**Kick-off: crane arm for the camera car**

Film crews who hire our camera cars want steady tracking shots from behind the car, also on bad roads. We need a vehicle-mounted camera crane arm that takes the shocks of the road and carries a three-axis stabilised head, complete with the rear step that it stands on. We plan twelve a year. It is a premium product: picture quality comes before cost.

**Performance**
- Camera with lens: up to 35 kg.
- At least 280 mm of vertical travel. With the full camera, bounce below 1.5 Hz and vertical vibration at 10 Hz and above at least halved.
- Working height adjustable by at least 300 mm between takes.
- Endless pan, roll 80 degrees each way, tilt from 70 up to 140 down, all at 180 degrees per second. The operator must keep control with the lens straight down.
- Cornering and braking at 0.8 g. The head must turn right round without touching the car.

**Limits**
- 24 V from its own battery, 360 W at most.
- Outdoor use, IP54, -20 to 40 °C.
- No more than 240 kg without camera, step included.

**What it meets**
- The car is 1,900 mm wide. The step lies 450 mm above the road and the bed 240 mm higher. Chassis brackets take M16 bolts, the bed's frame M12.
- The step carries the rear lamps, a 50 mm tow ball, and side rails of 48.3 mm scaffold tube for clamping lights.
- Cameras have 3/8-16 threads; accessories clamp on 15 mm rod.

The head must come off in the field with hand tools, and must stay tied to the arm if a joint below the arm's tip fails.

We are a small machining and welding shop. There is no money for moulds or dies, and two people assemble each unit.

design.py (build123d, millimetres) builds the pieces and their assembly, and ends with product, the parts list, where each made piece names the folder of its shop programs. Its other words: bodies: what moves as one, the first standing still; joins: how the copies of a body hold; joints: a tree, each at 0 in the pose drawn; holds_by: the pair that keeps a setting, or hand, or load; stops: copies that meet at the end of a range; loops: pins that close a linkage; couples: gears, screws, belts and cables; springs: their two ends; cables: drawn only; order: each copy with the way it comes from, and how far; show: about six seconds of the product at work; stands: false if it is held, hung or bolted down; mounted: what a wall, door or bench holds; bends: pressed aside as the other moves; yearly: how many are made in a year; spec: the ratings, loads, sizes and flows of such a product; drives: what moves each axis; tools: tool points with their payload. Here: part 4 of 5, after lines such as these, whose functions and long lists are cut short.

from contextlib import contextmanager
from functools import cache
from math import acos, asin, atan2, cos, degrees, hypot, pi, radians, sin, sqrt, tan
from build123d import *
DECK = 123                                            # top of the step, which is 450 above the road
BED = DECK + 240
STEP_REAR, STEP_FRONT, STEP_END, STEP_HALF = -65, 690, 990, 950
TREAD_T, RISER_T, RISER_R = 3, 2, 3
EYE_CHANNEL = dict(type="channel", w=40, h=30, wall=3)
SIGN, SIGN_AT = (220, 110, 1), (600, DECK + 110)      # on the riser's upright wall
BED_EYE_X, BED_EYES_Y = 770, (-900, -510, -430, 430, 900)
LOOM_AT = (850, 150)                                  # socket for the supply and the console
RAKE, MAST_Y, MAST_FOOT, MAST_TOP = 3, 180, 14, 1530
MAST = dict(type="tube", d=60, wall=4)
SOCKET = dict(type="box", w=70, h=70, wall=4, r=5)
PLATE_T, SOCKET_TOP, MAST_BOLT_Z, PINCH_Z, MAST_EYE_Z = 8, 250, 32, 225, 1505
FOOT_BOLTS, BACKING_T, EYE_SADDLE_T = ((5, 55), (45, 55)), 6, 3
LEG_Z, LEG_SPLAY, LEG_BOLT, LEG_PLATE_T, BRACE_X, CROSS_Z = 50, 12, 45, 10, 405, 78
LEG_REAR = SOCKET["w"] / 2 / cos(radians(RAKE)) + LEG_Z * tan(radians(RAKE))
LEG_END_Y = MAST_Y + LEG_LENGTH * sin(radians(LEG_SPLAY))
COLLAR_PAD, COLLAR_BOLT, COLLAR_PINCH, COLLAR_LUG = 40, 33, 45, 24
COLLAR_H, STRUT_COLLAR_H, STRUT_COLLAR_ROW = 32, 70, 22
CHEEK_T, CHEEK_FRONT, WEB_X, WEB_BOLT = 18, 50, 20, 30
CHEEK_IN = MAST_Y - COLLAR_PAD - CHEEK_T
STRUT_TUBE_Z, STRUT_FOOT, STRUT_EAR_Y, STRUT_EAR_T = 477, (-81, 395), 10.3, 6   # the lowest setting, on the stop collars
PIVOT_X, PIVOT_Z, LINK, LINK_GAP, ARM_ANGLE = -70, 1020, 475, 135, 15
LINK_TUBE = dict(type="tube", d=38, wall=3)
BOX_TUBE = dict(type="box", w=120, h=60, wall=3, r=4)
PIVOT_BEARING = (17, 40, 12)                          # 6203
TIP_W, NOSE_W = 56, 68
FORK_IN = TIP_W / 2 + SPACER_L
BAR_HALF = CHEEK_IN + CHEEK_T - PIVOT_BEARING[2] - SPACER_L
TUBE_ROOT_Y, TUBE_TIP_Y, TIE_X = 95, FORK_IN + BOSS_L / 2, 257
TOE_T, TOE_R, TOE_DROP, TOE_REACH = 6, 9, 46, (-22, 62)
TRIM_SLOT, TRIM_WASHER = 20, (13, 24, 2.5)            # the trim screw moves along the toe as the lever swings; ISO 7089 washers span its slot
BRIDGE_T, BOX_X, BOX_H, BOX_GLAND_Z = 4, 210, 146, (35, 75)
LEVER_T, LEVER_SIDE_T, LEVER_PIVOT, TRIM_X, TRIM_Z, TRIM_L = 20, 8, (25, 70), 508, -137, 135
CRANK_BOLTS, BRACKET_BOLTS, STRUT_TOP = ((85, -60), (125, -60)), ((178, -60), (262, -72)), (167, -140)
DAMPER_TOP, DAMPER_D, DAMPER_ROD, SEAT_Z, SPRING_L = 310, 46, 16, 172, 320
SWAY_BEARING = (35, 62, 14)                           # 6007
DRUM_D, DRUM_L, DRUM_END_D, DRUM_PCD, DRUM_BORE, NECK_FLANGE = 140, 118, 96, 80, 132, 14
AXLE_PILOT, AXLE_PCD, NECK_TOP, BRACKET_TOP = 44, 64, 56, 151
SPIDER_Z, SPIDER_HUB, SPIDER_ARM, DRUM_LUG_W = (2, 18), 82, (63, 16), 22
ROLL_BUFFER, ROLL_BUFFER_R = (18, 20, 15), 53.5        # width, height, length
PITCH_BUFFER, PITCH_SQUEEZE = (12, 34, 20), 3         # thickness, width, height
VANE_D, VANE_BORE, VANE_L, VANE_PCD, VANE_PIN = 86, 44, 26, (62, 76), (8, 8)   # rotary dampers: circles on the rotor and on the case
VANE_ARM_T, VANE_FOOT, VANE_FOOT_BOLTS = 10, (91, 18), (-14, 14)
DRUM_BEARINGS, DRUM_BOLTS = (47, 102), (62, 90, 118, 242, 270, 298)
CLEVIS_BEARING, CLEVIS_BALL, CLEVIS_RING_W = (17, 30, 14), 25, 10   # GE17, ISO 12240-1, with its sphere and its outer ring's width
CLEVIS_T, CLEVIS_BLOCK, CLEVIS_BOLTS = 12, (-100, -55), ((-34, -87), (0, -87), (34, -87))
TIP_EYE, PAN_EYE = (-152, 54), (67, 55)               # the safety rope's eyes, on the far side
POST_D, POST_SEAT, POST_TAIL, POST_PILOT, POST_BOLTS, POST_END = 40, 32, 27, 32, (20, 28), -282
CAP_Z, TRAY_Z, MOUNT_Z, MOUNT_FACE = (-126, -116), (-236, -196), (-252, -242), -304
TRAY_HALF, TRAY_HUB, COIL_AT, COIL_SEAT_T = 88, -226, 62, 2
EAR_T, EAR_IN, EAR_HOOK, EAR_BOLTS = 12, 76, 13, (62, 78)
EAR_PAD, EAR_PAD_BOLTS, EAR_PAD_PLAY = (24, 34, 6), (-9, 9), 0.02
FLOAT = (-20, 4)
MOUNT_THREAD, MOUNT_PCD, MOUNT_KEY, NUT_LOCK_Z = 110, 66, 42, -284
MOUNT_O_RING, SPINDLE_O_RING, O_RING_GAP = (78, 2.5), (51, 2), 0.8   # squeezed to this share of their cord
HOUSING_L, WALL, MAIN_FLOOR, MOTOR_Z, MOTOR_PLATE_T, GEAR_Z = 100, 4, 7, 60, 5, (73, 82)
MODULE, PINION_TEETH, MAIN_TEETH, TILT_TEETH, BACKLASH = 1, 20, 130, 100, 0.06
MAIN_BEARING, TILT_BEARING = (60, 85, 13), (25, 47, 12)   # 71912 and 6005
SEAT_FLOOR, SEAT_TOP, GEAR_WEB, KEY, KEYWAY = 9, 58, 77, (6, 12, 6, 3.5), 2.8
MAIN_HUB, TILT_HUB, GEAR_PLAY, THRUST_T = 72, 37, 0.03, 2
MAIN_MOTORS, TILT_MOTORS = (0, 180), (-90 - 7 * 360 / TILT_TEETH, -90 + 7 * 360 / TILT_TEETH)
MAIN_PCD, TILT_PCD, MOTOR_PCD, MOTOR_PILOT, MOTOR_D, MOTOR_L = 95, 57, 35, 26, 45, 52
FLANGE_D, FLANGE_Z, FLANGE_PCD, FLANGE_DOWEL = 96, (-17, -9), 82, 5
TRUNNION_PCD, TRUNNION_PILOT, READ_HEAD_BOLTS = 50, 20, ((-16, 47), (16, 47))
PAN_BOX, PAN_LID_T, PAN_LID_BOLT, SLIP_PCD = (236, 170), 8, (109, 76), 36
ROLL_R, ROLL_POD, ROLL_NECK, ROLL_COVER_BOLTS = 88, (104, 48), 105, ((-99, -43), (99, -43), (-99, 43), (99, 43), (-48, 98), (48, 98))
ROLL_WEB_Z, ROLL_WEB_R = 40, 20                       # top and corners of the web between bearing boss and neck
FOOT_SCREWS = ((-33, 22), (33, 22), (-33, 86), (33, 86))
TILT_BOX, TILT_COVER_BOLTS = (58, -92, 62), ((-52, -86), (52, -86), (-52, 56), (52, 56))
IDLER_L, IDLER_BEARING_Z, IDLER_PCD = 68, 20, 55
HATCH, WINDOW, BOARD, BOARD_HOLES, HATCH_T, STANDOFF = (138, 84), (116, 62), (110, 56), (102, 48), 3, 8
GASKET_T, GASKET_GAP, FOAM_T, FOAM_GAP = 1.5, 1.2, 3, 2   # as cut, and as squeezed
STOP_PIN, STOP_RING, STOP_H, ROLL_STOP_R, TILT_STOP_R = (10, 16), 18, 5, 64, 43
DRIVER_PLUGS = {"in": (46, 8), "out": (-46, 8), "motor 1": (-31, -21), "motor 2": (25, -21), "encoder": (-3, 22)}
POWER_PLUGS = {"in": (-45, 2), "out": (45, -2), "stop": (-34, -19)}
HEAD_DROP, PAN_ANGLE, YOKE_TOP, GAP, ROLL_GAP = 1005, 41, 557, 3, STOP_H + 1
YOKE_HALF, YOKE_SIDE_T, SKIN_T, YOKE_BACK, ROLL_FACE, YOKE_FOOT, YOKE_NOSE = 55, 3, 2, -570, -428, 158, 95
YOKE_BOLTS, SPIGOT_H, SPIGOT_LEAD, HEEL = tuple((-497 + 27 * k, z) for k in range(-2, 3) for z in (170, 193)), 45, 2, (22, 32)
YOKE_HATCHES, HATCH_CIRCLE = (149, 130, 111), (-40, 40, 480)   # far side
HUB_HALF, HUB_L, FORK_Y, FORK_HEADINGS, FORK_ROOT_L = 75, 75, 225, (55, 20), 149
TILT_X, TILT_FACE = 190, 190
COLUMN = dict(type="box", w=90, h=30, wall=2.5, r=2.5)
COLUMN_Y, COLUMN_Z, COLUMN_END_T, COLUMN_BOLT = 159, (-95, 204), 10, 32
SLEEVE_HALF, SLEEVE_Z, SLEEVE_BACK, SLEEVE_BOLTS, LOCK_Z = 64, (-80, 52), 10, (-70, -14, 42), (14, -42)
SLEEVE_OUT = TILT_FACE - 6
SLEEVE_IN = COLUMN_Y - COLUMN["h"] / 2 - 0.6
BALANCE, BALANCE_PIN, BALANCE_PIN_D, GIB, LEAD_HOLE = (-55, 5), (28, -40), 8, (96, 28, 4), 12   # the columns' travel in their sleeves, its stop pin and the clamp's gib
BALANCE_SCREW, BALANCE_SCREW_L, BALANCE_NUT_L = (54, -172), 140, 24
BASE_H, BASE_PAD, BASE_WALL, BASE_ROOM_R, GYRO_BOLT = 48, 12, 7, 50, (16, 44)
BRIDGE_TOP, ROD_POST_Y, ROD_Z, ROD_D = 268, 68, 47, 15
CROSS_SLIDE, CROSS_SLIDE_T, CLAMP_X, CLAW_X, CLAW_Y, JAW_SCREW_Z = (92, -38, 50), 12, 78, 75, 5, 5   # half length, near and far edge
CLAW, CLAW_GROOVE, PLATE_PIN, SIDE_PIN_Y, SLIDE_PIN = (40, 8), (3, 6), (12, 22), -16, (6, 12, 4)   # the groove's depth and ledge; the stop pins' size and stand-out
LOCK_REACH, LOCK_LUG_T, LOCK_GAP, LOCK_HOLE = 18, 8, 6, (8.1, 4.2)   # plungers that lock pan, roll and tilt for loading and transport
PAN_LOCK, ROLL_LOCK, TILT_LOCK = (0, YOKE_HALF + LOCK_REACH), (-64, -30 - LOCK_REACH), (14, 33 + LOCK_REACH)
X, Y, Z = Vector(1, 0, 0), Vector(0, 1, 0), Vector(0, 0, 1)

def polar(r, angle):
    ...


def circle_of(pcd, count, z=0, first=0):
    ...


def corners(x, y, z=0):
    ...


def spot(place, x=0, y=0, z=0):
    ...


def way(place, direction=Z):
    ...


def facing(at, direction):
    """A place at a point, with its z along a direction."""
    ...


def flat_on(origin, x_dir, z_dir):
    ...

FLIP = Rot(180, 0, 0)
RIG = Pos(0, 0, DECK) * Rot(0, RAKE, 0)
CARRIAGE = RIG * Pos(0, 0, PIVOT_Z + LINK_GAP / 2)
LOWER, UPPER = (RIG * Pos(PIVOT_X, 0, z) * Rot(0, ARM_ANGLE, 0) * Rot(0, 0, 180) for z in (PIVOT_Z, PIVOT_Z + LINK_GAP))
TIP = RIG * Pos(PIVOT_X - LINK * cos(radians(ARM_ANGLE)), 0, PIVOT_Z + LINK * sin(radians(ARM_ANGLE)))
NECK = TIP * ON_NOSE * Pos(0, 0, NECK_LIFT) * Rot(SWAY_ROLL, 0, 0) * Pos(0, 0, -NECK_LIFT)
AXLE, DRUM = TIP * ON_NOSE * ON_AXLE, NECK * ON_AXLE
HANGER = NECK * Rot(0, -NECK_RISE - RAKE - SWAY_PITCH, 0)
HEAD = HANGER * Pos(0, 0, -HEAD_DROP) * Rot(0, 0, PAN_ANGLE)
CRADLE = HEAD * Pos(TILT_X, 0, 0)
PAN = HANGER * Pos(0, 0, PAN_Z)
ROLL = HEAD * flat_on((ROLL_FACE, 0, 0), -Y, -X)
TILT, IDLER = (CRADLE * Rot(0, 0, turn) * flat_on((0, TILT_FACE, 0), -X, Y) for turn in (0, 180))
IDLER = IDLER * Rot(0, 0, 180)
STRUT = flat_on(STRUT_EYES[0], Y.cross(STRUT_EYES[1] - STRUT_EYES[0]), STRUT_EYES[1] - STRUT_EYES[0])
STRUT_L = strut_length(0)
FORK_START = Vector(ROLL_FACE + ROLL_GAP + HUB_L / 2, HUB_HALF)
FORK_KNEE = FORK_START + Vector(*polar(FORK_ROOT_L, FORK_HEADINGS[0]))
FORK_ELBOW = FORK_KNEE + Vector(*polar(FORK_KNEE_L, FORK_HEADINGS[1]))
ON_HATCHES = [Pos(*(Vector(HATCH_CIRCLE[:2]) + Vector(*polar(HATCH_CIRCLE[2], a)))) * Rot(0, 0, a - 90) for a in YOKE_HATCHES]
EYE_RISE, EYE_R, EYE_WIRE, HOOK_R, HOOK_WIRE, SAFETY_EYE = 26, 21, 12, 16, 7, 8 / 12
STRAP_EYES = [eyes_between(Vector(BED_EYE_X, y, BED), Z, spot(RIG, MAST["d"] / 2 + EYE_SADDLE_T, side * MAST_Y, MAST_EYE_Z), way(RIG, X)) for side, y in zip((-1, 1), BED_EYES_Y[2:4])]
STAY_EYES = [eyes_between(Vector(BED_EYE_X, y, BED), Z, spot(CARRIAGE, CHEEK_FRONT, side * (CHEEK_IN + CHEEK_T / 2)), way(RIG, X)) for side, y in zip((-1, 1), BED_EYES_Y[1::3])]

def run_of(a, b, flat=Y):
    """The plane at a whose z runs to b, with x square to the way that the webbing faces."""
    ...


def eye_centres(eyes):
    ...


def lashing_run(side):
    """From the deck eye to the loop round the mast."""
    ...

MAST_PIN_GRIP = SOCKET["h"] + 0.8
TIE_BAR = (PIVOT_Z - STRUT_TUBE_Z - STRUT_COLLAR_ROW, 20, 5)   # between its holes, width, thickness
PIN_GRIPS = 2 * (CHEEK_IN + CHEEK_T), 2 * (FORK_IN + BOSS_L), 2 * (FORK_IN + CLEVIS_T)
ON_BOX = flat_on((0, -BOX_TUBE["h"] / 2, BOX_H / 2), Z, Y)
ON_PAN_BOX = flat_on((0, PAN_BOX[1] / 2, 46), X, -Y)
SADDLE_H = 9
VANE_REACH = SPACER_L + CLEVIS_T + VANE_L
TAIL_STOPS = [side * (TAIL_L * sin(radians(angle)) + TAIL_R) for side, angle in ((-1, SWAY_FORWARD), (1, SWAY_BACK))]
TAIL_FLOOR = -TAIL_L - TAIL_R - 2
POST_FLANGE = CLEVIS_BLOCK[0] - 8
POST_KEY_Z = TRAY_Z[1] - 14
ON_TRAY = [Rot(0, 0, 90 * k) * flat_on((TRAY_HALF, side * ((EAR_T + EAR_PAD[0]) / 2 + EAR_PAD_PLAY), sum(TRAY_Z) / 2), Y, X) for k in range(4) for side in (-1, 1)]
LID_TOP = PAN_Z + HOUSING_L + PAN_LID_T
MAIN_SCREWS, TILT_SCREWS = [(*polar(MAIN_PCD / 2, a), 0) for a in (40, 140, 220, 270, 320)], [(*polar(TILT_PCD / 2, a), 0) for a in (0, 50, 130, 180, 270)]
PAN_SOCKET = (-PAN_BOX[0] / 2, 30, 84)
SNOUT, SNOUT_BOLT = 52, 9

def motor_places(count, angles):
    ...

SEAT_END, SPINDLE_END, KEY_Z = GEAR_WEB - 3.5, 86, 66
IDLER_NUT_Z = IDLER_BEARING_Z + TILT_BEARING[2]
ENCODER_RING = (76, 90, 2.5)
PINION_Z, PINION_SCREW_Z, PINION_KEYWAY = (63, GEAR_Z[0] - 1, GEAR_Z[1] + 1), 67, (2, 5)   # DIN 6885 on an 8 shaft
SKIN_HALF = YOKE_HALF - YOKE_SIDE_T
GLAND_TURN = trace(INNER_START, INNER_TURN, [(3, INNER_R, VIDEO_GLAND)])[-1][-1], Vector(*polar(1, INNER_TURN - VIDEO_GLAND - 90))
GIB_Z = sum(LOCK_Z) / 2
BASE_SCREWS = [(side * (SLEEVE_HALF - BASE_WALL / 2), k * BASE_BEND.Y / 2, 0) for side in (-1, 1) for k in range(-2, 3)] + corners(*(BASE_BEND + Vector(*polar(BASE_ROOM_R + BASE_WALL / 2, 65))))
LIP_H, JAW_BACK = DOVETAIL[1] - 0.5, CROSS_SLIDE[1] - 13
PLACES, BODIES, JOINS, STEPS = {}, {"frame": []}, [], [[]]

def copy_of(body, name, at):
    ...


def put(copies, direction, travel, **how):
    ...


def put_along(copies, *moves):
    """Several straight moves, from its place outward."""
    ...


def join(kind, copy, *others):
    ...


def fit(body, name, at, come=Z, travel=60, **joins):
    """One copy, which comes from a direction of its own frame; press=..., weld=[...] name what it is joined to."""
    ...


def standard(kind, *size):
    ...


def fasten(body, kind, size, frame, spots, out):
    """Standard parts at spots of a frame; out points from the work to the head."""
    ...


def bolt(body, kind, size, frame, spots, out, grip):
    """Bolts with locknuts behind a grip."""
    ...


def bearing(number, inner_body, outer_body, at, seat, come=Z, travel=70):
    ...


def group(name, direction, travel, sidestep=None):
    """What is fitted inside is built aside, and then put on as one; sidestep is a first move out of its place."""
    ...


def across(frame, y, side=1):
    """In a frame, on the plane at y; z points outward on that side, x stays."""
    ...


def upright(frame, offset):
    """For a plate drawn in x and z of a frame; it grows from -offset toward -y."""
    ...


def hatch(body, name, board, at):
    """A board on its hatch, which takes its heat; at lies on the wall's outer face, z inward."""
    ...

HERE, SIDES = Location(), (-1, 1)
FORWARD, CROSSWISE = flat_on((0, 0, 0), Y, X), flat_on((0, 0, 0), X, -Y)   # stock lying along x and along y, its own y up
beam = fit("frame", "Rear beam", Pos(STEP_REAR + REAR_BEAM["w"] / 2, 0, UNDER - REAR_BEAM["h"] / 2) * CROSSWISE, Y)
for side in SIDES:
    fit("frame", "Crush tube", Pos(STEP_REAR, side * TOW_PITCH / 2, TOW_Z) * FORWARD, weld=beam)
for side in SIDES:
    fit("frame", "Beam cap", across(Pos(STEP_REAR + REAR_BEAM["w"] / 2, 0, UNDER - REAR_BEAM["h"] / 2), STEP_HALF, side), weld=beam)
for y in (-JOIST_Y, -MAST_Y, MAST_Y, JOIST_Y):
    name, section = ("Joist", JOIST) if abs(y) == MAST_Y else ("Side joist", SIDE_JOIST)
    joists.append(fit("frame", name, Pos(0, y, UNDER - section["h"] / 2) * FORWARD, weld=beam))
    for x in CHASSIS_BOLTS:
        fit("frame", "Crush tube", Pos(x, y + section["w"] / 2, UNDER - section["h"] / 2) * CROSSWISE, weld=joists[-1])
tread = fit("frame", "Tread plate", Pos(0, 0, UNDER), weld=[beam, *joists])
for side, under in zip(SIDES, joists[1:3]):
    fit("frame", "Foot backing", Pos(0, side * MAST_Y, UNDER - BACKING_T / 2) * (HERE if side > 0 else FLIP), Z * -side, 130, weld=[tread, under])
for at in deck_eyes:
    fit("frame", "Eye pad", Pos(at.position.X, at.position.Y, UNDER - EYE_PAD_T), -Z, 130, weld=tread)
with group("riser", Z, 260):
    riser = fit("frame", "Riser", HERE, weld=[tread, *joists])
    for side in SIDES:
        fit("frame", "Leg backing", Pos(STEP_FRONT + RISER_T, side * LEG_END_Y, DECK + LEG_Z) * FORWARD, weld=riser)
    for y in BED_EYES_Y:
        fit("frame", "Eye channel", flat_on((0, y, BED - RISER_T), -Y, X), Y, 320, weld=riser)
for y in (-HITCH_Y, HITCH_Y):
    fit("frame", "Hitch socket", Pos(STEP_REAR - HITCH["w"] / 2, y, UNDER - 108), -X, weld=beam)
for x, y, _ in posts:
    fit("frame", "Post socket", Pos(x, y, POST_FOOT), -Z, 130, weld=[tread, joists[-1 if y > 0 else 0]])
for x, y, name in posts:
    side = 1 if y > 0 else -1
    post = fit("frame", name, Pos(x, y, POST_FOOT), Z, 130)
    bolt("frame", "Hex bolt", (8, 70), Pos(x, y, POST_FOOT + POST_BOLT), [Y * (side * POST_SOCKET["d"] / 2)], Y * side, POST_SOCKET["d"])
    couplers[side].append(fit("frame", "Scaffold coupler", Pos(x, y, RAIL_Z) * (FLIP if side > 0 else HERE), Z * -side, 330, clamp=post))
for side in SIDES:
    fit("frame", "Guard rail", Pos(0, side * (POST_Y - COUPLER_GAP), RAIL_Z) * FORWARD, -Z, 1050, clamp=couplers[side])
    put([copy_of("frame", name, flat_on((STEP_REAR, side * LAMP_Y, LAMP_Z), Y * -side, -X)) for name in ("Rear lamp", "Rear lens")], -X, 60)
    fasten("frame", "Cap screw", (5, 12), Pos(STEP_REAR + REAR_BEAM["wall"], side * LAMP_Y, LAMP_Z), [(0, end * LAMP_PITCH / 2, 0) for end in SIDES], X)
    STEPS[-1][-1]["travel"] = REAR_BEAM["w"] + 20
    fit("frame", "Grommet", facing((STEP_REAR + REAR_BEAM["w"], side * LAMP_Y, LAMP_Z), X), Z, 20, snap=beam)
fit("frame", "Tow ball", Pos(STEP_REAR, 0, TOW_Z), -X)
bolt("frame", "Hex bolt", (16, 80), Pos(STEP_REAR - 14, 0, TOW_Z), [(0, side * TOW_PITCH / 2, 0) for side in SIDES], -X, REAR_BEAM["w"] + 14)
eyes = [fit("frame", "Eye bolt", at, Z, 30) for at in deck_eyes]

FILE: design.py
for at in [pair[0] for pair in STRAP_EYES + STAY_EYES] + [Pos(BED_EYE_X, BED_EYES_Y[0], BED)]:
    eyes.append(fit("frame", "Eye bolt", at, Z, 30))
    fasten("frame", "Locknut", (12,), at, [(0, 0, -RISER_T - EYE_CHANNEL["wall"])], -Z)
    STEPS[-1][-1]["travel"] = EYE_CHANNEL["h"] + 15
fit("frame", "Step sign", flat_on((STEP_FRONT, *SIGN_AT), -Y, -X), glue=riser)
fit("frame", "Loom socket", Pos(*LOOM_AT, BED))
fasten("frame", "Panel nut", (16, 1.5), HERE, [(*LOOM_AT, BED - RISER_T)], -Z)
STEPS[-1][-1]["travel"] = EYE_CHANNEL["h"] + 15

# Base and masts
with group("base", Z, 150):
    cross = fit("frame", "Base cross tube", RIG * Pos(0, 0, CROSS_Z) * CROSSWISE, Y)
    brace = fit("frame", "Base brace", Pos(BRACE_X, 0, DECK + LEG_Z) * flat_on((0, 0, 0), X, Y), Y)
    for side, leg in zip(SIDES, ("Near leg", "Far leg")):
        socket = fit("frame", "Mast socket", RIG * Pos(0, side * MAST_Y), Y * side, weld=cross)
        for end in SIDES:
            fit("frame", standard("Nut", 8), RIG * facing((end * SOCKET["w"] / 2, side * MAST_Y, PINCH_Z), X * end), weld=socket)
        fit("frame", "Foot plate", Pos(0, side * MAST_Y, DECK) * (HERE if side > 0 else Pos(0, 0, PLATE_T) * FLIP), Z * -side, weld=socket)
        leg = fit("frame", leg, Pos(LEG_REAR, side * MAST_Y, DECK + LEG_Z) * Rot(0, 0, side * LEG_SPLAY) * FORWARD, (side * cos(radians(LEG_SPLAY)), 0, sin(radians(LEG_SPLAY))), 80, weld=[socket, brace])
        fit("frame", "Leg plate", Pos(STEP_FRONT - LEG_PLATE_T, side * LEG_END_Y, DECK + LEG_Z) * FORWARD, weld=leg)
bolt("frame", "Hex bolt", (12, 35), Pos(0, 0, DECK + PLATE_T), [(x, side * (MAST_Y + y), 0) for x, y in FOOT_BOLTS for side in SIDES], Z, PLATE_T + TREAD_T + BACKING_T)
fasten("frame", "Cap screw", (10, 18), Pos(STEP_FRONT + RISER_T + BACKING_T, 0, DECK + LEG_Z), [(0, side * LEG_END_Y + end * LEG_BOLT, 0) for side in SIDES for end in SIDES], X)
masts = []
for side in SIDES:
    at = RIG * Pos(0, side * MAST_Y)
    masts.append(fit("frame", "Mast", at, Z, 260))
    head = across(at * Pos(0, 0, MAST_BOLT_Z), SOCKET["h"] / 2, side)
    fit("frame", "Mast pin", head, Z, 110)
    fasten("frame", "Washer", (10,), head, [(0, 0, -MAST_PIN_GRIP)], -Z)
    fasten("frame", "Locknut", (10,), head, [(0, 0, -MAST_PIN_GRIP - 2)], -Z)
    for end in SIDES:
        with group(f"pinch bolt {side + 2}{end + 2}", way(at, X * end), 40):
            fasten("frame", "Hex bolt", (8, 25), at, [(end * (MAST["d"] / 2 + 25), 0, PINCH_Z)], X * end)
            fit("frame", standard("Thin nut", 8), at * facing((end * (SOCKET["w"] / 2 + 6.8), 0, PINCH_Z), X * end), -Z, 20)


def pinch(collar, rows):
    fasten("frame", "Cap screw", (8, 45), collar, [(COLLAR_PINCH, -COLLAR_LUG, z) for z in rows], -Y)


strut_rows, stop_z = (-STRUT_COLLAR_ROW, STRUT_COLLAR_ROW), STRUT_TUBE_Z - STRUT_COLLAR_H / 2
for side, mast in zip(SIDES, masts):
    fit("frame", "Stop collar", RIG * Pos(0, side * MAST_Y, stop_z), Z, MAST_TOP - stop_z + 50, clamp=mast)
strut_collars = [RIG * Pos(0, side * MAST_Y, STRUT_TUBE_Z) * (Rot(0, 0, 180) if side > 0 else Rot(0, 180, 0)) for side in SIDES]
with group("strut bracket", way(RIG), MAST_TOP - STRUT_TUBE_Z + 150):
    at = RIG * Pos(0, 0, STRUT_TUBE_Z)
    tube = fit("frame", "Strut tube", at * CROSSWISE)
    for offset, side in ((STRUT_EAR_Y, 1), (-STRUT_EAR_Y - STRUT_EAR_T, -1)):
        fit("frame", "Strut ear", upright(at, offset), Z * side, 140, weld=tube)
    for side in SIDES:
        fit("frame", "Strut end plate", across(at, MAST_Y - COLLAR_PAD - PLATE_T, side), weld=tube)
    for side, collar_at, mast in zip(SIDES, strut_collars, masts):
        fit("frame", "Strut collar", collar_at, -Y, clamp=mast)
        tied = -COLLAR_BOLT, side * STRUT_COLLAR_ROW   # this hole takes the tie bar's screw
        fasten("frame", "Cap screw", (8, 20), collar_at, [(x, COLLAR_PAD + PLATE_T, z) for x in (-COLLAR_BOLT, COLLAR_BOLT) for z in strut_rows if (x, z) != tied], Y)
for collar_at in strut_collars:
    pinch(collar_at, strut_rows)

links = (("lower link", LOWER, -LINK_GAP / 2), ("upper link", UPPER, LINK_GAP / 2))


def pin(body, name, at, grip):
    """A pin along y of a frame, its head on the -y side."""
    copy = fit(body, name, across(at, grip / 2, -1), Z, grip + 40)
    fasten(body, "Locknut", (16,), at, [(0, grip / 2, 0)], Y)
    return copy


LEVER_GRIP = LEVER_T + 2 * LEVER_SIDE_T


def on_lever(points):
    return [(x, LEVER_GRIP / 2, z) for x, z in points]


def lever():
    """It hangs on the lower link's lug; a nut on each side of the toe locks its trim screw to the link, for push and pull."""
    with group("lever", way(LOWER, (0.45, 0, -0.9)), 220):
        fit("lower link", "Lever beam", upright(LOWER, 0))
        for name, bolts in (("Lever crank", CRANK_BOLTS), ("Strut bracket", BRACKET_BOLTS)):
            for offset, side in ((LEVER_T / 2, 1), (-LEVER_GRIP / 2, -1)):
                fit("lower link", name, upright(LOWER, offset), Z * side)
            bolt("lower link", "Cap screw", (10, 50), LOWER, on_lever(bolts), Y, LEVER_GRIP)
    bolt("lower link", "Cap screw", (10, 50), LOWER, on_lever([LEVER_PIVOT]), Y, LEVER_GRIP)
    under, over = -TOE_DROP - TRIM_WASHER[2], TOE_T - TOE_DROP + TRIM_WASHER[2]
    for z in (under, over - TRIM_WASHER[2]):
        fit("lower link", "Trim washer", LOWER * Pos(TRIM_X, 0, z), X)
    for z in (under - 6, over):                       # the lower nut is bonded to the screw as its collar
        fit("lower link", standard("Thin nut", 12), LOWER * Pos(TRIM_X, 0, z), X)
    with group("trim screw", -way(LOWER), 145):
        fit("lower link", "Trim screw", LOWER * Pos(TRIM_X, 0, over + 8 - TRIM_L) * FLIP)
        fit("lower link", standard("Thin nut", 12), LOWER * Pos(TRIM_X, 0, TRIM_Z) * FLIP, -Z, 135)


# Links and carriage
ON_BRIDGE = LOWER * Pos(BOX_X, 0, LINK_TUBE["d"] / 2 + BRIDGE_T)


def link(body, at):
    """Its spacer enters the near cheek last; the upper link drops over the power box."""
    with group(body, way(at, Z if at is UPPER else X), 150, Y * 8):
        bar = fit(body, "Root bar", at * CROSSWISE)
        tubes, bosses = [], []
        for side in SIDES:
            run = Vector(LINK, side * (TUBE_TIP_Y - TUBE_ROOT_Y))
            tubes.append(fit(body, f"{body.capitalize()} tube", at * flat_on((0, side * TUBE_ROOT_Y, 0), Z.cross(run) * side, run), weld=bar))
            bosses.append(fit(body, "Tip boss", across(at * Pos(LINK, 0, 0), FORK_IN, side), X, weld=tubes[-1]))
        if at is LOWER:
            fit(body, "Link tie", at * Pos(TIE_X, 0, 0) * CROSSWISE, Z, 220, weld=tubes)
            fit(body, "Link toe", at * Pos(LINK, 0, 0), -Z, 80, weld=bosses)
            fit(body, "Lever lug", upright(at, 0), (*LEVER_PIVOT, 0), weld=bar)
            bridge = fit(body, "Link bridge", at * Pos(0, 0, LINK_TUBE["d"] / 2), weld=tubes)
            box = fit(body, "Power box", ON_BRIDGE, weld=bridge)
            fit(body, "Power box lid", ON_BRIDGE * Pos(0, 0, BOX_H), weld=box)
            fit(body, "Stop button", ON_BRIDGE * Pos(-36, 10, BOX_H + BRIDGE_T))
            for side, z in zip(SIDES, BOX_GLAND_Z):
                fasten(body, "Gland", (16,), ON_BRIDGE, [(side * BOX_TUBE["w"] / 2, 8, z)], X * side)
                nut = copy_of(body, standard("Panel nut", 16, 1.5), ON_BRIDGE * facing((side * (BOX_TUBE["w"] / 2 - BOX_TUBE["wall"]), 8, z), X * -side))
                put_along([nut], way(at, X) * -side * 45, way(at, Y) * -200)
            hatch(body, "power hatch", "Power board", ON_BRIDGE * ON_BOX)
            lever()
        for side, boss in zip(SIDES, bosses):
            fit(body, "Pivot spacer", across(at, BAR_HALF, side), Z, 20, press=bar)
            fit(body, "Pivot spacer", across(at * Pos(LINK, 0, 0), FORK_IN, side) * FLIP, Z, 20, press=boss)


carriage_collars = []
with group("carriage", way(RIG), MAST_TOP - PIVOT_Z + 200):
    fit("frame", "Carriage web", CARRIAGE * Pos(WEB_X, 0, 0) * FORWARD)
    for side, mast in zip(SIDES, masts):
        for body, at, _ in links if side > 0 else ():
            link(body, at)
        at = across(CARRIAGE, CHEEK_IN, side)
        cheek = fit("frame", "Carriage cheek", at)
        fasten("frame", "Cap screw", (8, 30), at, [(WEB_X, y, CHEEK_T) for y in (-WEB_BOLT, WEB_BOLT)], Z)
        for body, _, z in links:
            bearing("6203", body, "frame", across(CARRIAGE * Pos(PIVOT_X, 0, z), CHEEK_IN + CHEEK_T - PIVOT_BEARING[2], side), cheek)
            carriage_collars.append(collar_at := CARRIAGE * Pos(0, side * MAST_Y, z) * (FLIP if side > 0 else HERE))
            fit("frame", "Carriage collar", collar_at, -Y, clamp=mast)
            fasten("frame", "Cap screw", (8, 30), collar_at, [(x, COLLAR_PAD + CHEEK_T, 0) for x in (-COLLAR_BOLT, COLLAR_BOLT) if x < 0 or z > 0], Y)   # the lower front hole takes the tie bar's screw
    for body, at, _ in links:
        pin(body, "Root pin", at * Rot(0, 0, 180), PIN_GRIPS[0])
for collar_at in carriage_collars:
    pinch(collar_at, (0,))
for side in SIDES:
    at = across(RIG * Pos(COLLAR_BOLT, 0, PIVOT_Z - TIE_BAR[0] / 2), CHEEK_IN - TIE_BAR[2], side)
    fit("frame", "Tie spacer", at * Pos(0, side * TIE_BAR[0] / 2, TIE_BAR[2]), -Z)
    fit("frame", "Tie bar", at, -Z)
    fasten("frame", "Cap screw", (8, 35), at, [(0, end * TIE_BAR[0] / 2, 0) for end in SIDES], -Z)


def bearing_pair(body, at, housing, housing_body):
    """Two 6203 bearings on a sleeve, along y of a frame."""
    inner = TIP_W / 2 - PIVOT_BEARING[2]
    fit(housing_body, "Pivot shoulder", across(at, -inner), glue=housing)
    bearing("6203", body, housing_body, across(at, inner, -1), housing)
    fit(body, "Pivot sleeve", across(at, -inner))
    bearing("6203", body, housing_body, across(at, inner), housing)


with group("tip", way(LOWER, X), 160):
    bracket = fit("tip", "Tip bracket", TIP)
    for (body, _, _), z in zip(links, (0, LINK_GAP)):
        bearing_pair(body, TIP * Pos(0, 0, z), bracket, "tip")
for body, at, _ in links:
    pin(body, "Tip pin", at * Pos(LINK, 0, 0) * Rot(0, 0, 180), PIN_GRIPS[1])

# Strut
with group("strut", -way(STRUT, X), 220):
    put([copy_of("damper", "Damper body", STRUT), copy_of("damper rod", "Damper rod", STRUT)], way(STRUT), 60)
    fit("damper", "Seat lock ring", STRUT * Pos(0, 0, SEAT_Z - 22), Z, 400)
    fit("damper", "Lower spring seat", STRUT * Pos(0, 0, SEAT_Z), Z, 400)
    fit("damper rod", "Bump rubber", STRUT, Z, 120, press="Damper rod-1")
    fit("damper rod", "Main spring", STRUT * Pos(0, 0, SEAT_Z), Z, 380)
    fit("damper rod", "Upper spring seat", STRUT * Pos(0, 0, SEAT_Z + SPRING_L))
    fit("damper rod", "Rod end", STRUT * Pos(0, 0, STRUT_L))
bolt("frame", "Cap screw", (12, 50), RIG, [(STRUT_FOOT[0], -STRUT_EAR_Y - STRUT_EAR_T, STRUT_FOOT[1])], -Y, 2 * (STRUT_EAR_Y + STRUT_EAR_T))
bolt("lower link", "Cap screw", (12, 55), LOWER, on_lever([STRUT_TOP]), Y, LEVER_GRIP)


# Sway joints
def vane_damper(rotor_body, rotor_at, case_body, case_at):
    put([copy_of(rotor_body, "Sway damper rotor", rotor_at), copy_of(case_body, "Sway damper case", case_at)], way(rotor_at), 130)


def clevis_bearing(side, housing):
    """The pair carries the head's cornering moment into the neck."""
    at = across(NECK, (TIP_W - CLEVIS_BEARING[2]) / 2, side)
    put(rings := [copy_of("clevis", "Clevis bearing inner ring", at), copy_of("neck", "Clevis bearing outer ring", at)], way(at), 70)
    join("press", rings[1], housing)


for p in circle_of(VANE_PCD[0], 2, -15):
    fit("tip", standard("Dowel", 10, 30), AXLE * Pos(p), Z, 40, press=bracket)
fit("tip", "Drum cover", AXLE)
axle = fit("tip", "Sway axle", AXLE)
fasten("tip", "Cap screw", (8, 25), AXLE, circle_of(AXLE_PCD, 4, SPIDER_Z[1] - 8.5, 45), Z)
roll_buffers = [fit("tip", "Roll buffer", AXLE * Rot(0, 0, 90 * k) * Pos(ROLL_BUFFER_R, side * SPIDER_ARM[1] / 2, SPIDER_Z[1] - ROLL_BUFFER[2] / 2) * (HERE if side > 0 else FLIP), Z * side, 30, glue=axle)
                for k in range(4) for side in SIDES]
vane_damper("tip", AXLE * Pos(0, 0, SPIDER_Z[1]), "neck", DRUM * Pos(0, 0, SPIDER_Z[1]))
with group("drum", way(AXLE), 150):
    drum = fit("neck", "Sway drum", DRUM)
    for p in circle_of(DRUM_PCD, 2, DRUM_L - 14):
        fit("neck", standard("Dowel", 8, 24), DRUM * Pos(p), Z, 30, press=drum)
    bearing("6007", "tip", "neck", DRUM * Pos(0, 0, DRUM_BEARINGS[0]), drum, travel=90)
    for body, name in (("neck", "Sway outer spacer"), ("tip", "Sway inner spacer")):
        fit(body, name, DRUM * Pos(0, 0, DRUM_BEARINGS[0] + SWAY_BEARING[2]), Z, 70)
    bearing("6007", "tip", "neck", DRUM * Pos(0, 0, DRUM_BEARINGS[1]), drum)
fit("tip", "Sway locknut", AXLE * Pos(0, 0, DRUM_BEARINGS[1] + SWAY_BEARING[2]))
with group("neck", way(AXLE), 60):
    neck = fit("neck", "Neck", NECK)
    clevis_bearing(-1, neck)
    fit("clevis", "Clevis sleeve", across(NECK, CLEVIS_BEARING[2] - TIP_W / 2))
    clevis_bearing(1, neck)
fasten("neck", "Cap screw", (8, 30), DRUM, [(*polar(DRUM_PCD / 2, a), DRUM_L + NECK_FLANGE) for a in DRUM_BOLTS], Z)
SADDLES = TIP * Pos(-80, 0, BRACKET_TOP), NECK * Pos(80, 0, NECK_TOP)
fit("tip", "Cable saddle", SADDLES[0], glue=bracket)
fit("neck", "Cable saddle", SADDLES[1], glue=neck)


def key(body, at, d, z, name="Key"):
    copy = copy_of(body, name, at * Pos(d / 2, 0, z))
    put_along([copy], way(at, X) * (4.5 if z > 0 else 6), way(at) * (60 if z > 0 else -120))


# Isolator
COILS = corners(COIL_AT, COIL_AT)
with group("isolator", -way(HANGER), 180):
    block = fit("clevis", "Clevis block", HANGER)
    pitch_buffers = [fit("clevis", "Pitch buffer", HANGER * Pos(stop + side * (PITCH_BUFFER[0] / 2 - PITCH_SQUEEZE), 0, TAIL_FLOOR), glue=block) for side, stop in zip(SIDES, TAIL_STOPS)]
    post = fit("clevis", "Isolator post", HANGER, -Z)
    fasten("clevis", "Cap screw", (8, 20), HANGER, corners(*POST_BOLTS, POST_FLANGE), -Z)
    fit("clevis", "Rebound ring", HANGER * Pos(0, 0, CAP_Z[1] + FLOAT[1]), -Z, 200, glue=post)
    with group("isolator cap", -way(HANGER), 200):
        cap = fit("pan base", "Isolator cap", HANGER)
        fit("pan base", "Upper guide bush", HANGER * Pos(0, 0, CAP_Z[0]), -Z, snap=cap)
        for x, y, _ in COILS:
            fit("pan base", "Spring guide", HANGER * Pos(x, y, CAP_Z[0]) * FLIP, press=cap)
    fit("clevis", "Isolator buffer", HANGER * Pos(0, 0, TRAY_Z[1]), -Z, 140, press=post)
    key("clevis", HANGER, POST_SEAT, POST_KEY_Z, "Post key")
    with group("isolator tray", -way(HANGER), 200):
        tray = fit("clevis", "Isolator tray", HANGER)
        for x, y, _ in COILS:
            fit("clevis", "Spring guide", HANGER * Pos(x, y, TRAY_Z[1]), press=tray)
            fit("clevis", "Isolator spring", HANGER * Pos(x, y, TRAY_Z[1] + COIL_SEAT_T))
    fit("clevis", "Sway locknut", HANGER * Pos(0, 0, TRAY_HUB) * FLIP, Z, 90)
    with group("mount plate", -way(HANGER), 80):
        mount = fit("pan base", "Mount plate", HANGER)
        fit("pan base", "Lower guide bush", HANGER * Pos(0, 0, MOUNT_Z[1]) * FLIP, -Z, snap=mount)
    for k in range(4):
        at = HANGER * Rot(0, 0, 90 * k)
        fit("pan base", "Isolator ear", upright(at, 0), X)
        fasten("pan base", "Button screw", (5, 20), at, [(r, 0, CAP_Z[1] + EAR_HOOK) for r in EAR_BOLTS], Z)
        fasten("pan base", "Button screw", (5, 20), at, [(r, 0, MOUNT_Z[0] - EAR_HOOK) for r in EAR_BOLTS], -Z)
    for at in ON_TRAY:
        fit("clevis", "Ear pad", HANGER * at)
        fasten("clevis", "Button screw", (5, 16), HANGER * at, [(0, y, EAR_PAD[2]) for y in EAR_PAD_BOLTS], Z)
for side, name in zip(SIDES, ("Clevis cheek", "Damper cheek")):
    with group(name.lower(), way(HANGER, Y * side), 60):
        cheek = fit("clevis", name, HANGER * flat_on(Y * side * (FORK_IN + CLEVIS_T), X * side, Y * -side))
        fit("clevis", "Pivot spacer", across(HANGER, FORK_IN, side) * FLIP, Z, 20, press=cheek)
        if side > 0:
            vane_damper("clevis", across(HANGER, FORK_IN + CLEVIS_T), "neck", across(NECK, FORK_IN + CLEVIS_T))
            fasten("clevis", "Button screw", (6, 20), across(HANGER, FORK_IN), circle_of(VANE_PCD[0], 2), -Z)
    fasten("clevis", "Button screw", (8, 25), HANGER, [(x, side * (FORK_IN + CLEVIS_T), z) for x, z in CLEVIS_BOLTS], Y * side)
pin("clevis", "Clevis pin", HANGER, PIN_GRIPS[2])
on_case = upright(NECK, -TIP_W / 2 - VANE_REACH)
fit("neck", "Damper arm", on_case, -Z)
fasten("neck", "Cap screw", (6, 18), on_case, circle_of(VANE_PCD[1], 2, -VANE_ARM_T), -Z)
fasten("neck", "Cap screw", (8, 60), on_case, [(VANE_FOOT[0], VANE_FOOT[1] + y, 13 - VANE_ARM_T) for y in VANE_FOOT_BOLTS], -Z)

# Head
MESHES = []


def spindle(body, at):
    fit(body, standard("Dowel", FLANGE_DOWEL, 16), at * Pos(FLANGE_PCD / 2, 0, FLANGE_Z[0] - 9), Z, 30, press="Yoke head-1" if body == "yoke" else "Fork hub-1")
    fit(body, standard("O ring", *SPINDLE_O_RING), at * Pos(0, 0, FLANGE_Z[0] + O_RING_GAP * SPINDLE_O_RING[1] / 2))
    copy = fit(body, "Main spindle", at)
    fasten(body, "Cap screw", (6, 18), at, circle_of(FLANGE_PCD, 8, FLANGE_Z[1], 22.5), Z)
    return copy


def buffer(holder, face):
    """A pin with a rubber ring; face lies on the holder, with z outward."""
    dowel = fit("fork", standard("Dowel", *STOP_PIN), face * Pos(0, 0, STOP_H - STOP_PIN[1]), Z, 25, press=holder)
    fit("fork", "Stop ring", face, Z, 20, glue=dowel)


def axis_lock(body, holder, tip):
    """tip lies at the plunger's withdrawn pin, with z toward its knob and y away from the holder."""
    fit(body, "Lock lug", tip, Y, 20, weld=holder)
    with group(f"{holder.split()[0].lower()} lock", way(tip), 25):
        fit(body, "Lock plunger", tip)
        fit(body, standard("Thin nut", 12), tip * Pos(0, 0, LOCK_LUG_T), -Z, 25)


def bearing_stack(fixed, moving, at, housing, size):
    number, bore = ("71912", MAIN_BEARING) if size == "Main" else ("6005", TILT_BEARING)
    fit(fixed, f"{size} seal", at * Pos(0, 0, 1), -Z, 20, press=housing)
    rings = [bearing(number, moving, fixed, at * Pos(0, 0, SEAT_FLOOR), housing, travel=110)]
    for body, name in ((fixed, "outer"), (moving, "inner")):
        fit(body, f"{size} {name} spacer", at * Pos(0, 0, SEAT_FLOOR + bore[2]), Z, 100)
    return rings + [bearing(number, moving, fixed, at * Pos(0, 0, SEAT_TOP - bore[2]), housing)]


def gearing(axis, fixed, moving, at, size, turn=0):
    """Key, motor plate with both servos, gear and locknut; turn is how far the spindle stands from the housing's x."""
    count, angles, screws, bore, nut = (MAIN_TEETH, MAIN_MOTORS, MAIN_SCREWS, MAIN_BEARING[0], "Main locknut") if size == "Main" else (TILT_TEETH, TILT_MOTORS, TILT_SCREWS, TILT_BEARING[0], "Small locknut")
    out, top, pinions = at * Rot(0, 0, turn), at * Pos(0, 0, MOTOR_Z + MOTOR_PLATE_T), []
    key(moving, out, bore, KEY_Z)
    with group(f"{axis} motors", way(at), 110):
        fit(fixed, f"{size} motor plate", at * Pos(0, 0, MOTOR_Z))
        for k, (motor, angle) in enumerate(zip(motor_places(count, angles), angles), 1):
            body, rotor = f"{axis} pinion {k}", at * motor * Rot(0, 0, 180 / PINION_TEETH - (turn - angle) * count / PINION_TEETH)
            with group(f"{axis} servo {k}", -way(at), 50):
                put(pair := [copy_of(fixed, "Servo motor", at * motor), copy_of(body, "Servo shaft", rotor)], way(at), 60)
                pinions.append((body, spot(rotor, z=GEAR_Z[0]), pair, fit(body, "Pinion", rotor, Z, 30)))
                fasten(body, "Set screw", (3, 4), rotor, [(-7.5, 0, PINION_SCREW_Z)], -X)
            fasten(fixed, "Cap screw", (4, 12), top * motor, circle_of(MOTOR_PCD, 4, first=45), Z)
        fit(fixed, "Encoder read head", top)
        fasten(fixed, "Button screw", (3, 6), top, [(x, y, 2) for x, y in READ_HEAD_BOLTS], Z)
    fasten(fixed, "Cap screw", (4, 12), top, screws, Z)
    with group(f"{axis} gear", way(at), 60):
        gear = fit(moving, f"{size} gear", out)
        fit(moving, "Encoder ring", out * Pos(0, 0, GEAR_Z[0] - ENCODER_RING[2]), -Z, glue=gear)
    if size == "Tilt":
        fit(moving, "Thrust washer", out * Pos(0, 0, GEAR_WEB))
    fit(moving, nut, out * Pos(0, 0, GEAR_WEB + THRUST_T * (size == "Tilt")))
    MESHES.extend((axis, fixed, way(at), count, gear, *pinion) for pinion in pinions)

with group("head", -way(HANGER), 120):
    hub = fit("fork", "Fork hub", ROLL)
    for half, name, at in ((HEAD, "Tilt housing", TILT), (HEAD * FLIP, "Idler block", IDLER)):
        last = hub
        for tube, start, heading in zip(("root", "knee", "arm"), (FORK_START, FORK_KNEE, FORK_ELBOW), (*FORK_HEADINGS, 0)):
            last = fit("fork", f"Fork {tube} tube", half * flat_on(start, polar(1, heading + 90), polar(1, heading)), weld=last)
        fit("fork", name, at, -X, weld=last)
    axis_lock("fork", hub, ROLL * Pos(*ROLL_LOCK, -LOCK_GAP) * FLIP)
    axis_lock("fork", "Idler block-1", IDLER * Pos(*TILT_LOCK))
    buffer(hub, ROLL * Pos(ROLL_STOP_R, 0, -ROLL_GAP))
    buffer("Idler block-1", IDLER * Pos(TILT_STOP_R, 0, 0) * FLIP)
    roll_spindle = spindle("fork", ROLL)

    tilt_rings = bearing_stack("fork", "cradle", TILT, "Tilt housing-1", "Tilt")
    tilt_spindle = fit("cradle", "Tilt spindle", TILT, -Z, 110, press=tilt_rings)
    fit("cradle", "Cable bush", TILT * Pos(0, 0, -8), -Z, 20, press=tilt_spindle)
    gearing("tilt", "fork", "cradle", TILT, "Tilt")
    fit("fork", "Tilt gasket", TILT * Pos(0, 0, HOUSING_L - FOAM_GAP), glue="Tilt housing-1")
    fit("fork", "Tilt cover", TILT * Pos(0, 0, HOUSING_L))
    fasten("fork", "Button screw", (4, 12), TILT, [(x, y, HOUSING_L + HATCH_T) for x, y in TILT_COVER_BOLTS], Z)
    fit("fork", "Tilt seal", IDLER * Pos(0, 0, 1), -Z, 20, press="Idler block-1")
    idler_ring = bearing("6005", "cradle", "fork", IDLER * Pos(0, 0, IDLER_BEARING_Z), "Idler block-1")
    fit("cradle", "Idler trunnion", IDLER, -Z, press=idler_ring)
    fit("cradle", "Thrust washer", IDLER * Pos(0, 0, IDLER_NUT_Z))
    fit("cradle", "Small locknut", IDLER * Pos(0, 0, IDLER_NUT_Z + THRUST_T))
    fit("fork", "Idler cap", IDLER * Pos(0, 0, IDLER_L))
    fasten("fork", "Cap screw", (3, 12), IDLER, circle_of(IDLER_PCD, 3, IDLER_L + 5, 60), Z)

    for turn, at in ((0, TILT), (180, IDLER * Rot(0, 0, 180))):
        column_at, mouth = CRADLE * Rot(0, 0, turn) * Pos(0, COLUMN_Y, 0), SLEEVE_IN - TILT_FACE
        sleeve = fit("cradle", "Cradle sleeve", at, -Z)
        fasten("cradle", "Cap screw", (5, 10), at, circle_of(TRUNNION_PCD, 4, SLEEVE_OUT - TILT_FACE - SLEEVE_BACK + 5.1, 45), -Z)
        balance_pin = fit("cradle", standard("Dowel", BALANCE_PIN_D, 14), at * Pos(*BALANCE_PIN, SLEEVE_OUT - TILT_FACE - 14), -Z, 45, press=sleeve)
        gib = fit("cradle", "Column gib", at * flat_on((-COLUMN["w"] / 2, GIB_Z, COLUMN_Y - TILT_FACE), Y, -X), Y, 45)
        with group(f"column {turn}", -way(at), 60):
            column = fit("carrier", "Cradle column", column_at)
            end = fit("carrier", "Column end", column_at * Pos(0, 0, COLUMN_Z[0]), -Z, weld=column)
            fit("carrier", "Column end", column_at * Pos(0, 0, COLUMN_Z[1] - COLUMN_END_T), weld=column)
            if turn == 0:
                fit("carrier", "Cable bush", column_at * Pos(COLUMN_BOLT / 2, 0, COLUMN_Z[0] + 2), -Z, 20, press=end)
        fit("cradle", "Sleeve plate", at * Pos(0, 0, mouth), -Z)
        fasten("cradle", "Button screw", (4, 12), at, [(side * 55, y, mouth - 3) for side in SIDES for y in SLEEVE_BOLTS], -Z)
        for y, lean in zip(LOCK_Z, ((0, -1, -0.5), (0, -1, 0.1)) if turn == 0 else ((0, 1, -0.9), (0, 0.2, -1))):
            fit("cradle", "Lock lever", at * flat_on((-COLUMN["w"] / 2 - GIB[2] - 25, y, COLUMN_Y - TILT_FACE), lean, -X), Z, 40)
    base_at = CRADLE * Pos(0, 0, COLUMN_Z[0])
    base = fit("carrier", "Cradle base", base_at, -Z)
    fit("carrier", "Cable bush", base_at * Pos(COLUMN_BOLT / 2, COLUMN_Y, -6), -Z, 55, press=base)
    fasten("carrier", "Cap screw", (6, 14), base_at, corners(COLUMN_BOLT, COLUMN_Y, -5), -Z)
    fit("carrier", "Gyro block", base_at * Pos(0, 0, -BASE_PAD), -Z)
    fasten("carrier", "Cap screw", (4, 10), base_at, corners(*GYRO_BOLT, -BASE_PAD - 4), -Z)
    under = base_at * Pos(0, 0, -BASE_H - GASKET_GAP)
    fit("carrier", "Base gasket", under, -Z, glue=base)
    fit("carrier", "Base cover", under, -Z)
    fasten("carrier", "Button screw", (3, 8), under * Pos(0, 0, -2), BASE_SCREWS, -Z)
    jack_at = base_at * Pos(*BALANCE_SCREW)
    fit("balance screw", standard("Locknut", 8), jack_at * Pos(0, 0, 0.2), X, 30)
    with group("balance screw", -way(CRADLE), 150):
        jack = fit("balance screw", "Balance screw", jack_at * Pos(0, 0, -BASE_H - 1.6) * FLIP)
        fit("balance screw", standard("Washer", 8), jack_at * Pos(0, 0, -BASE_H - 1.6), Z, 150)
    pin_size, pin_sunk, slide_top = standard("Dowel", *SLIDE_PIN[:2]), SLIDE_PIN[2] - SLIDE_PIN[1], base_at * Pos(0, 0, CROSS_SLIDE_T)
    side_pin = fit("carrier", pin_size, base_at * Pos(0, SIDE_PIN_Y, pin_sunk), Z, 20, press=base)
    cross_slide = fit("cross slide", "Cross slide", base_at)
    plate_pin = fit("cross slide", pin_size, slide_top * Pos(*PLATE_PIN, pin_sunk), Z, 20, press=cross_slide)
    put_along([camera_plate := copy_of("camera plate", "Camera plate", slide_top)], way(CRADLE, Y) * -5, way(CRADLE) * 40)
    for side in SIDES:
        claw = fit("cross slide", "Slide claw", base_at * Pos(0, CLAW_Y, -CLAW_GROOVE[1]) * Rot(0, 0, 90 - 90 * side), X, 40)
        fit("cross slide", "Clamp lever", base_at * flat_on((side * CLAW_X, CLAW_Y, -CLAW_GROOVE[1] - CLAW[1]), Y, -Z), Z, 40)
        jaw = fit("cross slide", "Plate jaw", base_at * Pos(side * CLAMP_X, 0, 0), -Y, 30)
        fit("cross slide", "Clamp lever", base_at * flat_on((side * CLAMP_X, JAW_BACK, JAW_SCREW_Z), -Z, -Y), Z, 30)
    with group("top bridge", way(CRADLE), 60):
        fit("carrier", "Top bridge", CRADLE)
        for y in (-ROD_POST_Y, ROD_POST_Y):
            fit("carrier", "Rod post", CRADLE * Pos(0, y, BRIDGE_TOP))
            fasten("carrier", "Cap screw", (6, 30), CRADLE, [(0, y, BRIDGE_TOP - 17)], -Z)
        fit("carrier", "Accessory rod", CRADLE * Pos(0, 0, BRIDGE_TOP + ROD_Z) * CROSSWISE, Z, 200)
        fasten("carrier", "Set screw", (4, 5), CRADLE, [(0, y, BRIDGE_TOP + ROD_Z + ROD_D / 2 + 4.975) for y in (-ROD_POST_Y, ROD_POST_Y)], Z)
    fasten("carrier", "Cap screw", (6, 40), CRADLE, [(0, y, BRIDGE_TOP - 33) for y in (-COLUMN_Y, COLUMN_Y)], Z)

    with group("roll housing", way(ROLL), 110):
        housing = fit("yoke", "Roll housing", ROLL)
        join("press", roll_spindle, *bearing_stack("yoke", "fork", ROLL, housing, "Main"))
    gearing("roll", "yoke", "fork", ROLL, "Main")
    fit("yoke", "Roll gasket", ROLL * Pos(0, 0, HOUSING_L - FOAM_GAP), glue=housing)
    cover_at = ROLL * Pos(0, 0, HOUSING_L)
    fit("yoke", "Roll cover", cover_at)
    fasten("yoke", "Button screw", (4, 12), cover_at, [(x, y, 4) for x, y in ROLL_COVER_BOLTS], Z)
    fit("yoke", "Snout disc", cover_at * Pos(0, 0, SNOUT))
    fasten("yoke", "Tapping screw", (2.9, 9.5), cover_at, [(x, 0, SNOUT + 3) for x in (-SNOUT_BOLT, SNOUT_BOLT)], Z)
    fit("yoke", "Foot gasket", HEAD * Pos(0, 0, ROLL_NECK), glue=housing)
    fit("yoke", "Yoke foot", HEAD)
    fasten("yoke", "Cap screw", (8, 25), HEAD, [(ROLL_FACE - z, x, ROLL_NECK + 9) for x, z in FOOT_SCREWS], Z)
    fit("yoke", "Yoke gasket", HEAD * Pos(0, 0, YOKE_FOOT - GASKET_GAP))

    pan_out = PAN * Rot(0, 0, PAN_ANGLE)
    with group("yoke", way(HEAD), 60):
        far = fit("yoke", "Yoke far side", upright(HEAD, -YOKE_HALF))
        top = fit("yoke", "Yoke head", pan_out, -Y, weld=far)
        skins = [fit("yoke", name, upright(HEAD, 0), weld=[far, top]) for name in ("Yoke outer skin", "Yoke inner skin")]
        fit("yoke", "Yoke near side", upright(HEAD, SKIN_HALF), weld=[top, *skins])
        axis_lock("yoke", far, pan_out * flat_on((*PAN_LOCK, -LOCK_GAP), -X, -Z))
        fit("yoke", "Video grommet", upright(HEAD, 0) * facing(*GLAND_TURN), Z, 20, snap=skins[1])
    for side in SIDES:
        fasten("yoke", "Button screw", (6, 10), HEAD, [(x, side * YOKE_HALF, z) for x, z in YOKE_BOLTS], Y * side)
    for k, (board, at) in enumerate(zip(("Driver board", "Driver board", "Control board"), ON_HATCHES), 1):
        hatch("yoke", f"yoke hatch {k}", board, upright(HEAD, -YOKE_HALF) * at)
    STEPS[-1].append({"put": [yoke_strap := copy_of("yoke", "Yoke strap", upright(HEAD, 0))], "in_place": "wound"})
    join("tie", yoke_strap, skins[0])

    pan_spindle = spindle("yoke", pan_out)
    fit("yoke", "Slip ring driver", pan_out * Pos(0, 0, 27), Z, 80, glue=pan_spindle)
    with group("pan housing", way(PAN), 110):
        housing = fit("pan base", "Pan housing", PAN)
        join("press", pan_spindle, *bearing_stack("pan base", "yoke", PAN, housing, "Main"))
    gearing("pan", "pan base", "yoke", PAN, "Main", PAN_ANGLE)
    hatch("pan base", "pan hatch", "Driver board", PAN * ON_PAN_BOX)
    fit("pan base", "Loom socket", PAN * facing(PAN_SOCKET, -X))
    fit("pan base", "Pan gasket", PAN * Pos(0, 0, HOUSING_L - FOAM_GAP), glue=housing)
    lid_top = HANGER * Pos(0, 0, LID_TOP)
    with group("pan lid", way(PAN), 110):
        fit("pan base", "Pan lid", PAN * Pos(0, 0, HOUSING_L))
        put([copy_of("pan base", "Slip ring stator", lid_top), copy_of("yoke", "Slip ring rotor", lid_top * Rot(0, 0, PAN_ANGLE))], way(PAN), 100)
        fasten("pan base", "Cap screw", (3, 10), lid_top, circle_of(SLIP_PCD, 3, 3, 60), Z)
        fit("pan base", standard("O ring", *MOUNT_O_RING), lid_top * Pos(0, 0, O_RING_GAP * MOUNT_O_RING[1] / 2))
        fit("pan base", "Hand nut", HANGER)
        mount = fit("pan base", "Head mount", HANGER, Z, 90)
        fasten("pan base", "Cap screw", (6, 20), PAN, circle_of(MOUNT_PCD, 6, HOUSING_L, 30), -Z)
        fit("pan base", standard("Dowel", 8, 20), HANGER * Pos(MOUNT_KEY + 3, 0, MOUNT_FACE - 8), press=mount)
    fasten("pan base", "Button screw", (6, 20), lid_top, corners(*PAN_LID_BOLT), Z)
fit("pan base", "Nut lock screw", HANGER * facing((MOUNT_THREAD / 2 + 12, 0, NUT_LOCK_Z), X), Z, 25)
SAFETY_EYES = TIP * flat_on((TIP_EYE[0], NOSE_W / 2, TIP_EYE[1]), -Z, Y), PAN * flat_on((PAN_BOX[0] / 2, *PAN_EYE), Z, X)
for body, at in zip(("tip", "pan base"), SAFETY_EYES):
    fit(body, "Safety eye bolt", at, Z, 30)

# Straps and stays
for k, side in enumerate(SIDES):
    fit("frame", "Mast plug", RIG * Pos(0, side * MAST_Y, MAST_TOP))
    fit("frame", "Eye saddle", RIG * Pos(0, side * MAST_Y, MAST_EYE_Z), X)
    for name, pair in (("Swivel eye bolt", STRAP_EYES[k]), ("Eye bolt", STAY_EYES[k])):
        eyes.append(fit("frame", name, pair[1], Z, 40))


def tie_on(name, kind, *ends):
    put_on = copy_of("frame", name, HERE)
    STEPS[-1].append({"put": [put_on], "in_place": "threaded"})
    join(kind, put_on, *ends)


def ratchet_on(a, b, share, flat):
    return fit("frame", "Ratchet", run_of(a, b, flat).offset((b - a).length * share).location, Y)


for k, side in enumerate(SIDES):
    tie_on(("Orange strap", "Black strap")[k], "tie", ratchet_on(*eye_centres(STRAP_EYES[k]), (0.68, 0.3)[k], Y), eyes[4 + k], eyes[9 + 2 * k])
    tie_on(("Short stay", "Long stay")[k], "linked", eyes[6 + k], eyes[10 + 2 * k])
    tie_on(("Near lashing", "Far lashing")[k], "tie", ratchet_on(*lashing_run(side)[1:], 0.66, -Z), eyes[k], masts[k])


def point(place, x=0, y=0, z=0):
    return [round(v, 4) for v in spot(place, x, y, z)]


def axis(place, direction=Z):
    return [round(v, 7) for v in way(place, direction)]


def hinge(name, on, moves, place, direction, **more):
    return {"name": name, "type": "hinge", "on": on, "moves": moves, "at": point(place), "axis": axis(place, direction), **more}


def servo_drive(name, count):
    """Two gearmotors of 1.35 N m rated and 3.6 peak share the gear, at 97% of efficiency.

    Near no load they are biased against each other to take up the backlash; the bias fades as the load rises."""
    gain = 2 * count / PINION_TEETH * 0.97
    return {"joint": name, "by": next(mesh[7] for mesh in MESHES if mesh[0] == name), "rated": round(1.35 * gain), "peak": round(3.6 * gain), "speed": 180, "brake": False}


def cable(d, finish, *route):
    """A route is a list of (body, frame, point, direction)."""
    return {"d": d, "finish": finish, "through": [[body, point(frame, *at), axis(frame, Vector(along).normalized())] for body, frame, at, along in route]}


def on(body, frame, *stations):
    return [(body, frame, at, along) for at, along in stations]


def down_the_yoke(first, last, y, r=HATCH_CIRCLE[2]):
    """Inside the yoke, from one angle of its arc to another."""
    angles, turn = [first + (last - first) * k / 2 for k in range(3)], 90 if last > first else -90
    return on("yoke", HEAD, *[((HATCH_CIRCLE[0] + x, y, HATCH_CIRCLE[1] + z), (dx, 0, dz)) for a in angles for (x, z), (dx, dz) in [(polar(r, a), polar(1, a + turn))]])


def from_board(body, at, plug):
    """Up from a plug on a board."""
    return on(body, at, ((*plug, 15), Z))


def to_board(body, at, plug):
    return on(body, at, ((*plug, 15), -Z))


def along_the_fork(z):
    """From the roll spindle through the hub and the far arm into the tilt housing."""
    middles = [(a + b) / 2 for a, b in ((FORK_START, FORK_KNEE), (FORK_KNEE, FORK_ELBOW))]
    return (on("fork", ROLL, ((0, z, 10), -Z), ((0, z, -22), -Z), ((-32, z, -54), -X), ((-56, z, -54), -X))
            + on("fork", HEAD, *[((p.X, p.Y, z), (*polar(1, h), 0)) for p, h in zip(middles, FORK_HEADINGS)], ((FORK_ELBOW.X + 60, FORK_Y, z), X), ((TILT_X - 70, FORK_Y, z), X)))


def round_the_roll_gear(x, z):
    """Through the neck, back through the cover's duct and into the spindle."""
    return on("yoke", ROLL, ((x, 135, 52), -Y), ((x, 102, 52), -Y), ((x, 75, 79), Z), ((x, 75, 104), Z), ((x, 48, 131), -Y), ((x, 28 + z, 131), -Y), ((x / 3, z, 103), -Z))


BLACK_LEAD, BLUE_LEAD, WIRE_ROPE = "black rubber", "#5a6fb0 plastic", "stainless steel"
POWER_BOARD, PAN_BOARD = ON_BRIDGE * ON_BOX, PAN * ON_PAN_BOX
ROLL_BOARD, TILT_BOARD, CONTROL_BOARD = (upright(HEAD, -YOKE_HALF) * at for at in ON_HATCHES)
BOX_END, MOTOR_PLUGS = BOX_TUBE["w"] / 2, {-1: DRIVER_PLUGS["motor 1"], 1: DRIVER_PLUGS["motor 2"]}
GLAND_AT = upright(HEAD, 0) * facing(*GLAND_TURN)
IN_EYE = Vector(EYE_R, 0, EYE_RISE + 1) * SAFETY_EYE
OVER_THE_WEB = ROLL_WEB_Z + 6
GYRO_LOOP_R = 18                                      # a loop in the column gives the gyro's lead slack for the balance travel

# Rails:
#   24 V in, 15 A peak: a 24 V 100 Ah battery pack in the case on the bed, with its 20 A fuse and apart from the car's 12 V system, and the console (both left out)
#     -> socket on the bed -> supply loom -> power board, fuse 15 A.
#   24 V head, 15 A peak: through the power board's relay and soft-start transistors in series, each cut by its own contact of the stop button
#     -> head loom -> pan driver, and by the slip ring -> control board -> tilt and roll drivers.
#   24 V camera and lens, 3.5 A: control board, fuse 5 A -> a four-pole plug of its own -> camera lead, which also carries the bus.
#   24 V gyro, 0.2 A: control board, fuse 1 A.
#   5 V and 3.3 V, 0.3 A: made on each board for its controller, Hall sensors and encoder.
#   The control board keeps the sum of the six servos' currents within what the camera leaves of the 15 A.
# Loads:
#   pan servos 1 and 2 (4.3 A peak each, with Hall sensors) and pan read head: pan driver, by three leads in the pan housing.
#   roll servos and read head: roll driver, by three leads through the yoke's foot.
#   tilt servos and read head: tilt driver, by one harness through the roll spindle and the fork, branched in the tilt housing.
#   gyro block: control board, by a lead through the tilt and roll spindles. Control board, drivers and console share one CAN bus.
#   video: two coaxial cores run in both looms, past the power board and through the slip ring; the roll driver's second bus plug is spare.
#   stop button: power board. Rear lamps: the car's 12 V loom. There are no brakes and no fans.
CABLES = [
    cable(8, BLACK_LEAD, *on("frame", HERE, ((*LOOM_AT, BED + 8), Z), ((*LOOM_AT, BED + 60), Z), ((700, 60, DECK + 800), (-1, -0.2, 1))),          # supply loom
          *on("frame", CARRIAGE, ((330, -40, -45), -X), ((50, -48, 0), -X), ((-20, -48, 0), -X)),
          *on("lower link", ON_BRIDGE, ((-BOX_END - 30, 8, BOX_GLAND_Z[0]), X), ((-BOX_END + 14, 8, BOX_GLAND_Z[0]), X)), *to_board("lower link", POWER_BOARD, POWER_PLUGS["in"])),
    cable(8, BLACK_LEAD, *from_board("lower link", POWER_BOARD, POWER_PLUGS["out"]),                                                                           # head loom
          *on("lower link", ON_BRIDGE, ((BOX_END - 14, 8, BOX_GLAND_Z[1]), X), ((BOX_END + 30, 8, BOX_GLAND_Z[1]), X)),
          *on("tip", TIP, ((45, 0, 150), (-1, 0, 0.8)), ((-2, 0, 172), -X)), *on("tip", SADDLES[0], ((4, 0, SADDLE_H), -X), ((-4, 0, SADDLE_H), -X)), *on("neck", DRUM, ((84, 0, 18), Z), ((58, 0, 126), (-0.3, 0, 1))),
          *on("neck", SADDLES[1], ((4, 0, SADDLE_H), -X), ((-4, 0, SADDLE_H), -X), ((-50, 0, SADDLE_H), -X)), *on("pan base", HANGER, ((-190, 10, 18), (-1, 0, -0.45)), ((-320, 20, -185), -Z), ((-235, 30, -345), (1, 0, -0.45))),
          *on("pan base", PAN, (Vector(PAN_SOCKET) - X * 34, X), (Vector(PAN_SOCKET) + X * 6, X))),
    cable(3, BLACK_LEAD, *on("lower link", ON_BRIDGE, ((-36, 10, BOX_H - 22), -Z)), *to_board("lower link", POWER_BOARD, POWER_PLUGS["stop"])),                # stop button
    cable(4, BLUE_LEAD, *on("lower link", ON_BRIDGE, ((-BOX_END + 6, 8, BOX_GLAND_Z[0]), X), ((0, 18, sum(BOX_GLAND_Z) / 2), (1, 0, 0.8)), ((BOX_END - 6, 8, BOX_GLAND_Z[1]), X))),   # video cores, from loom to loom
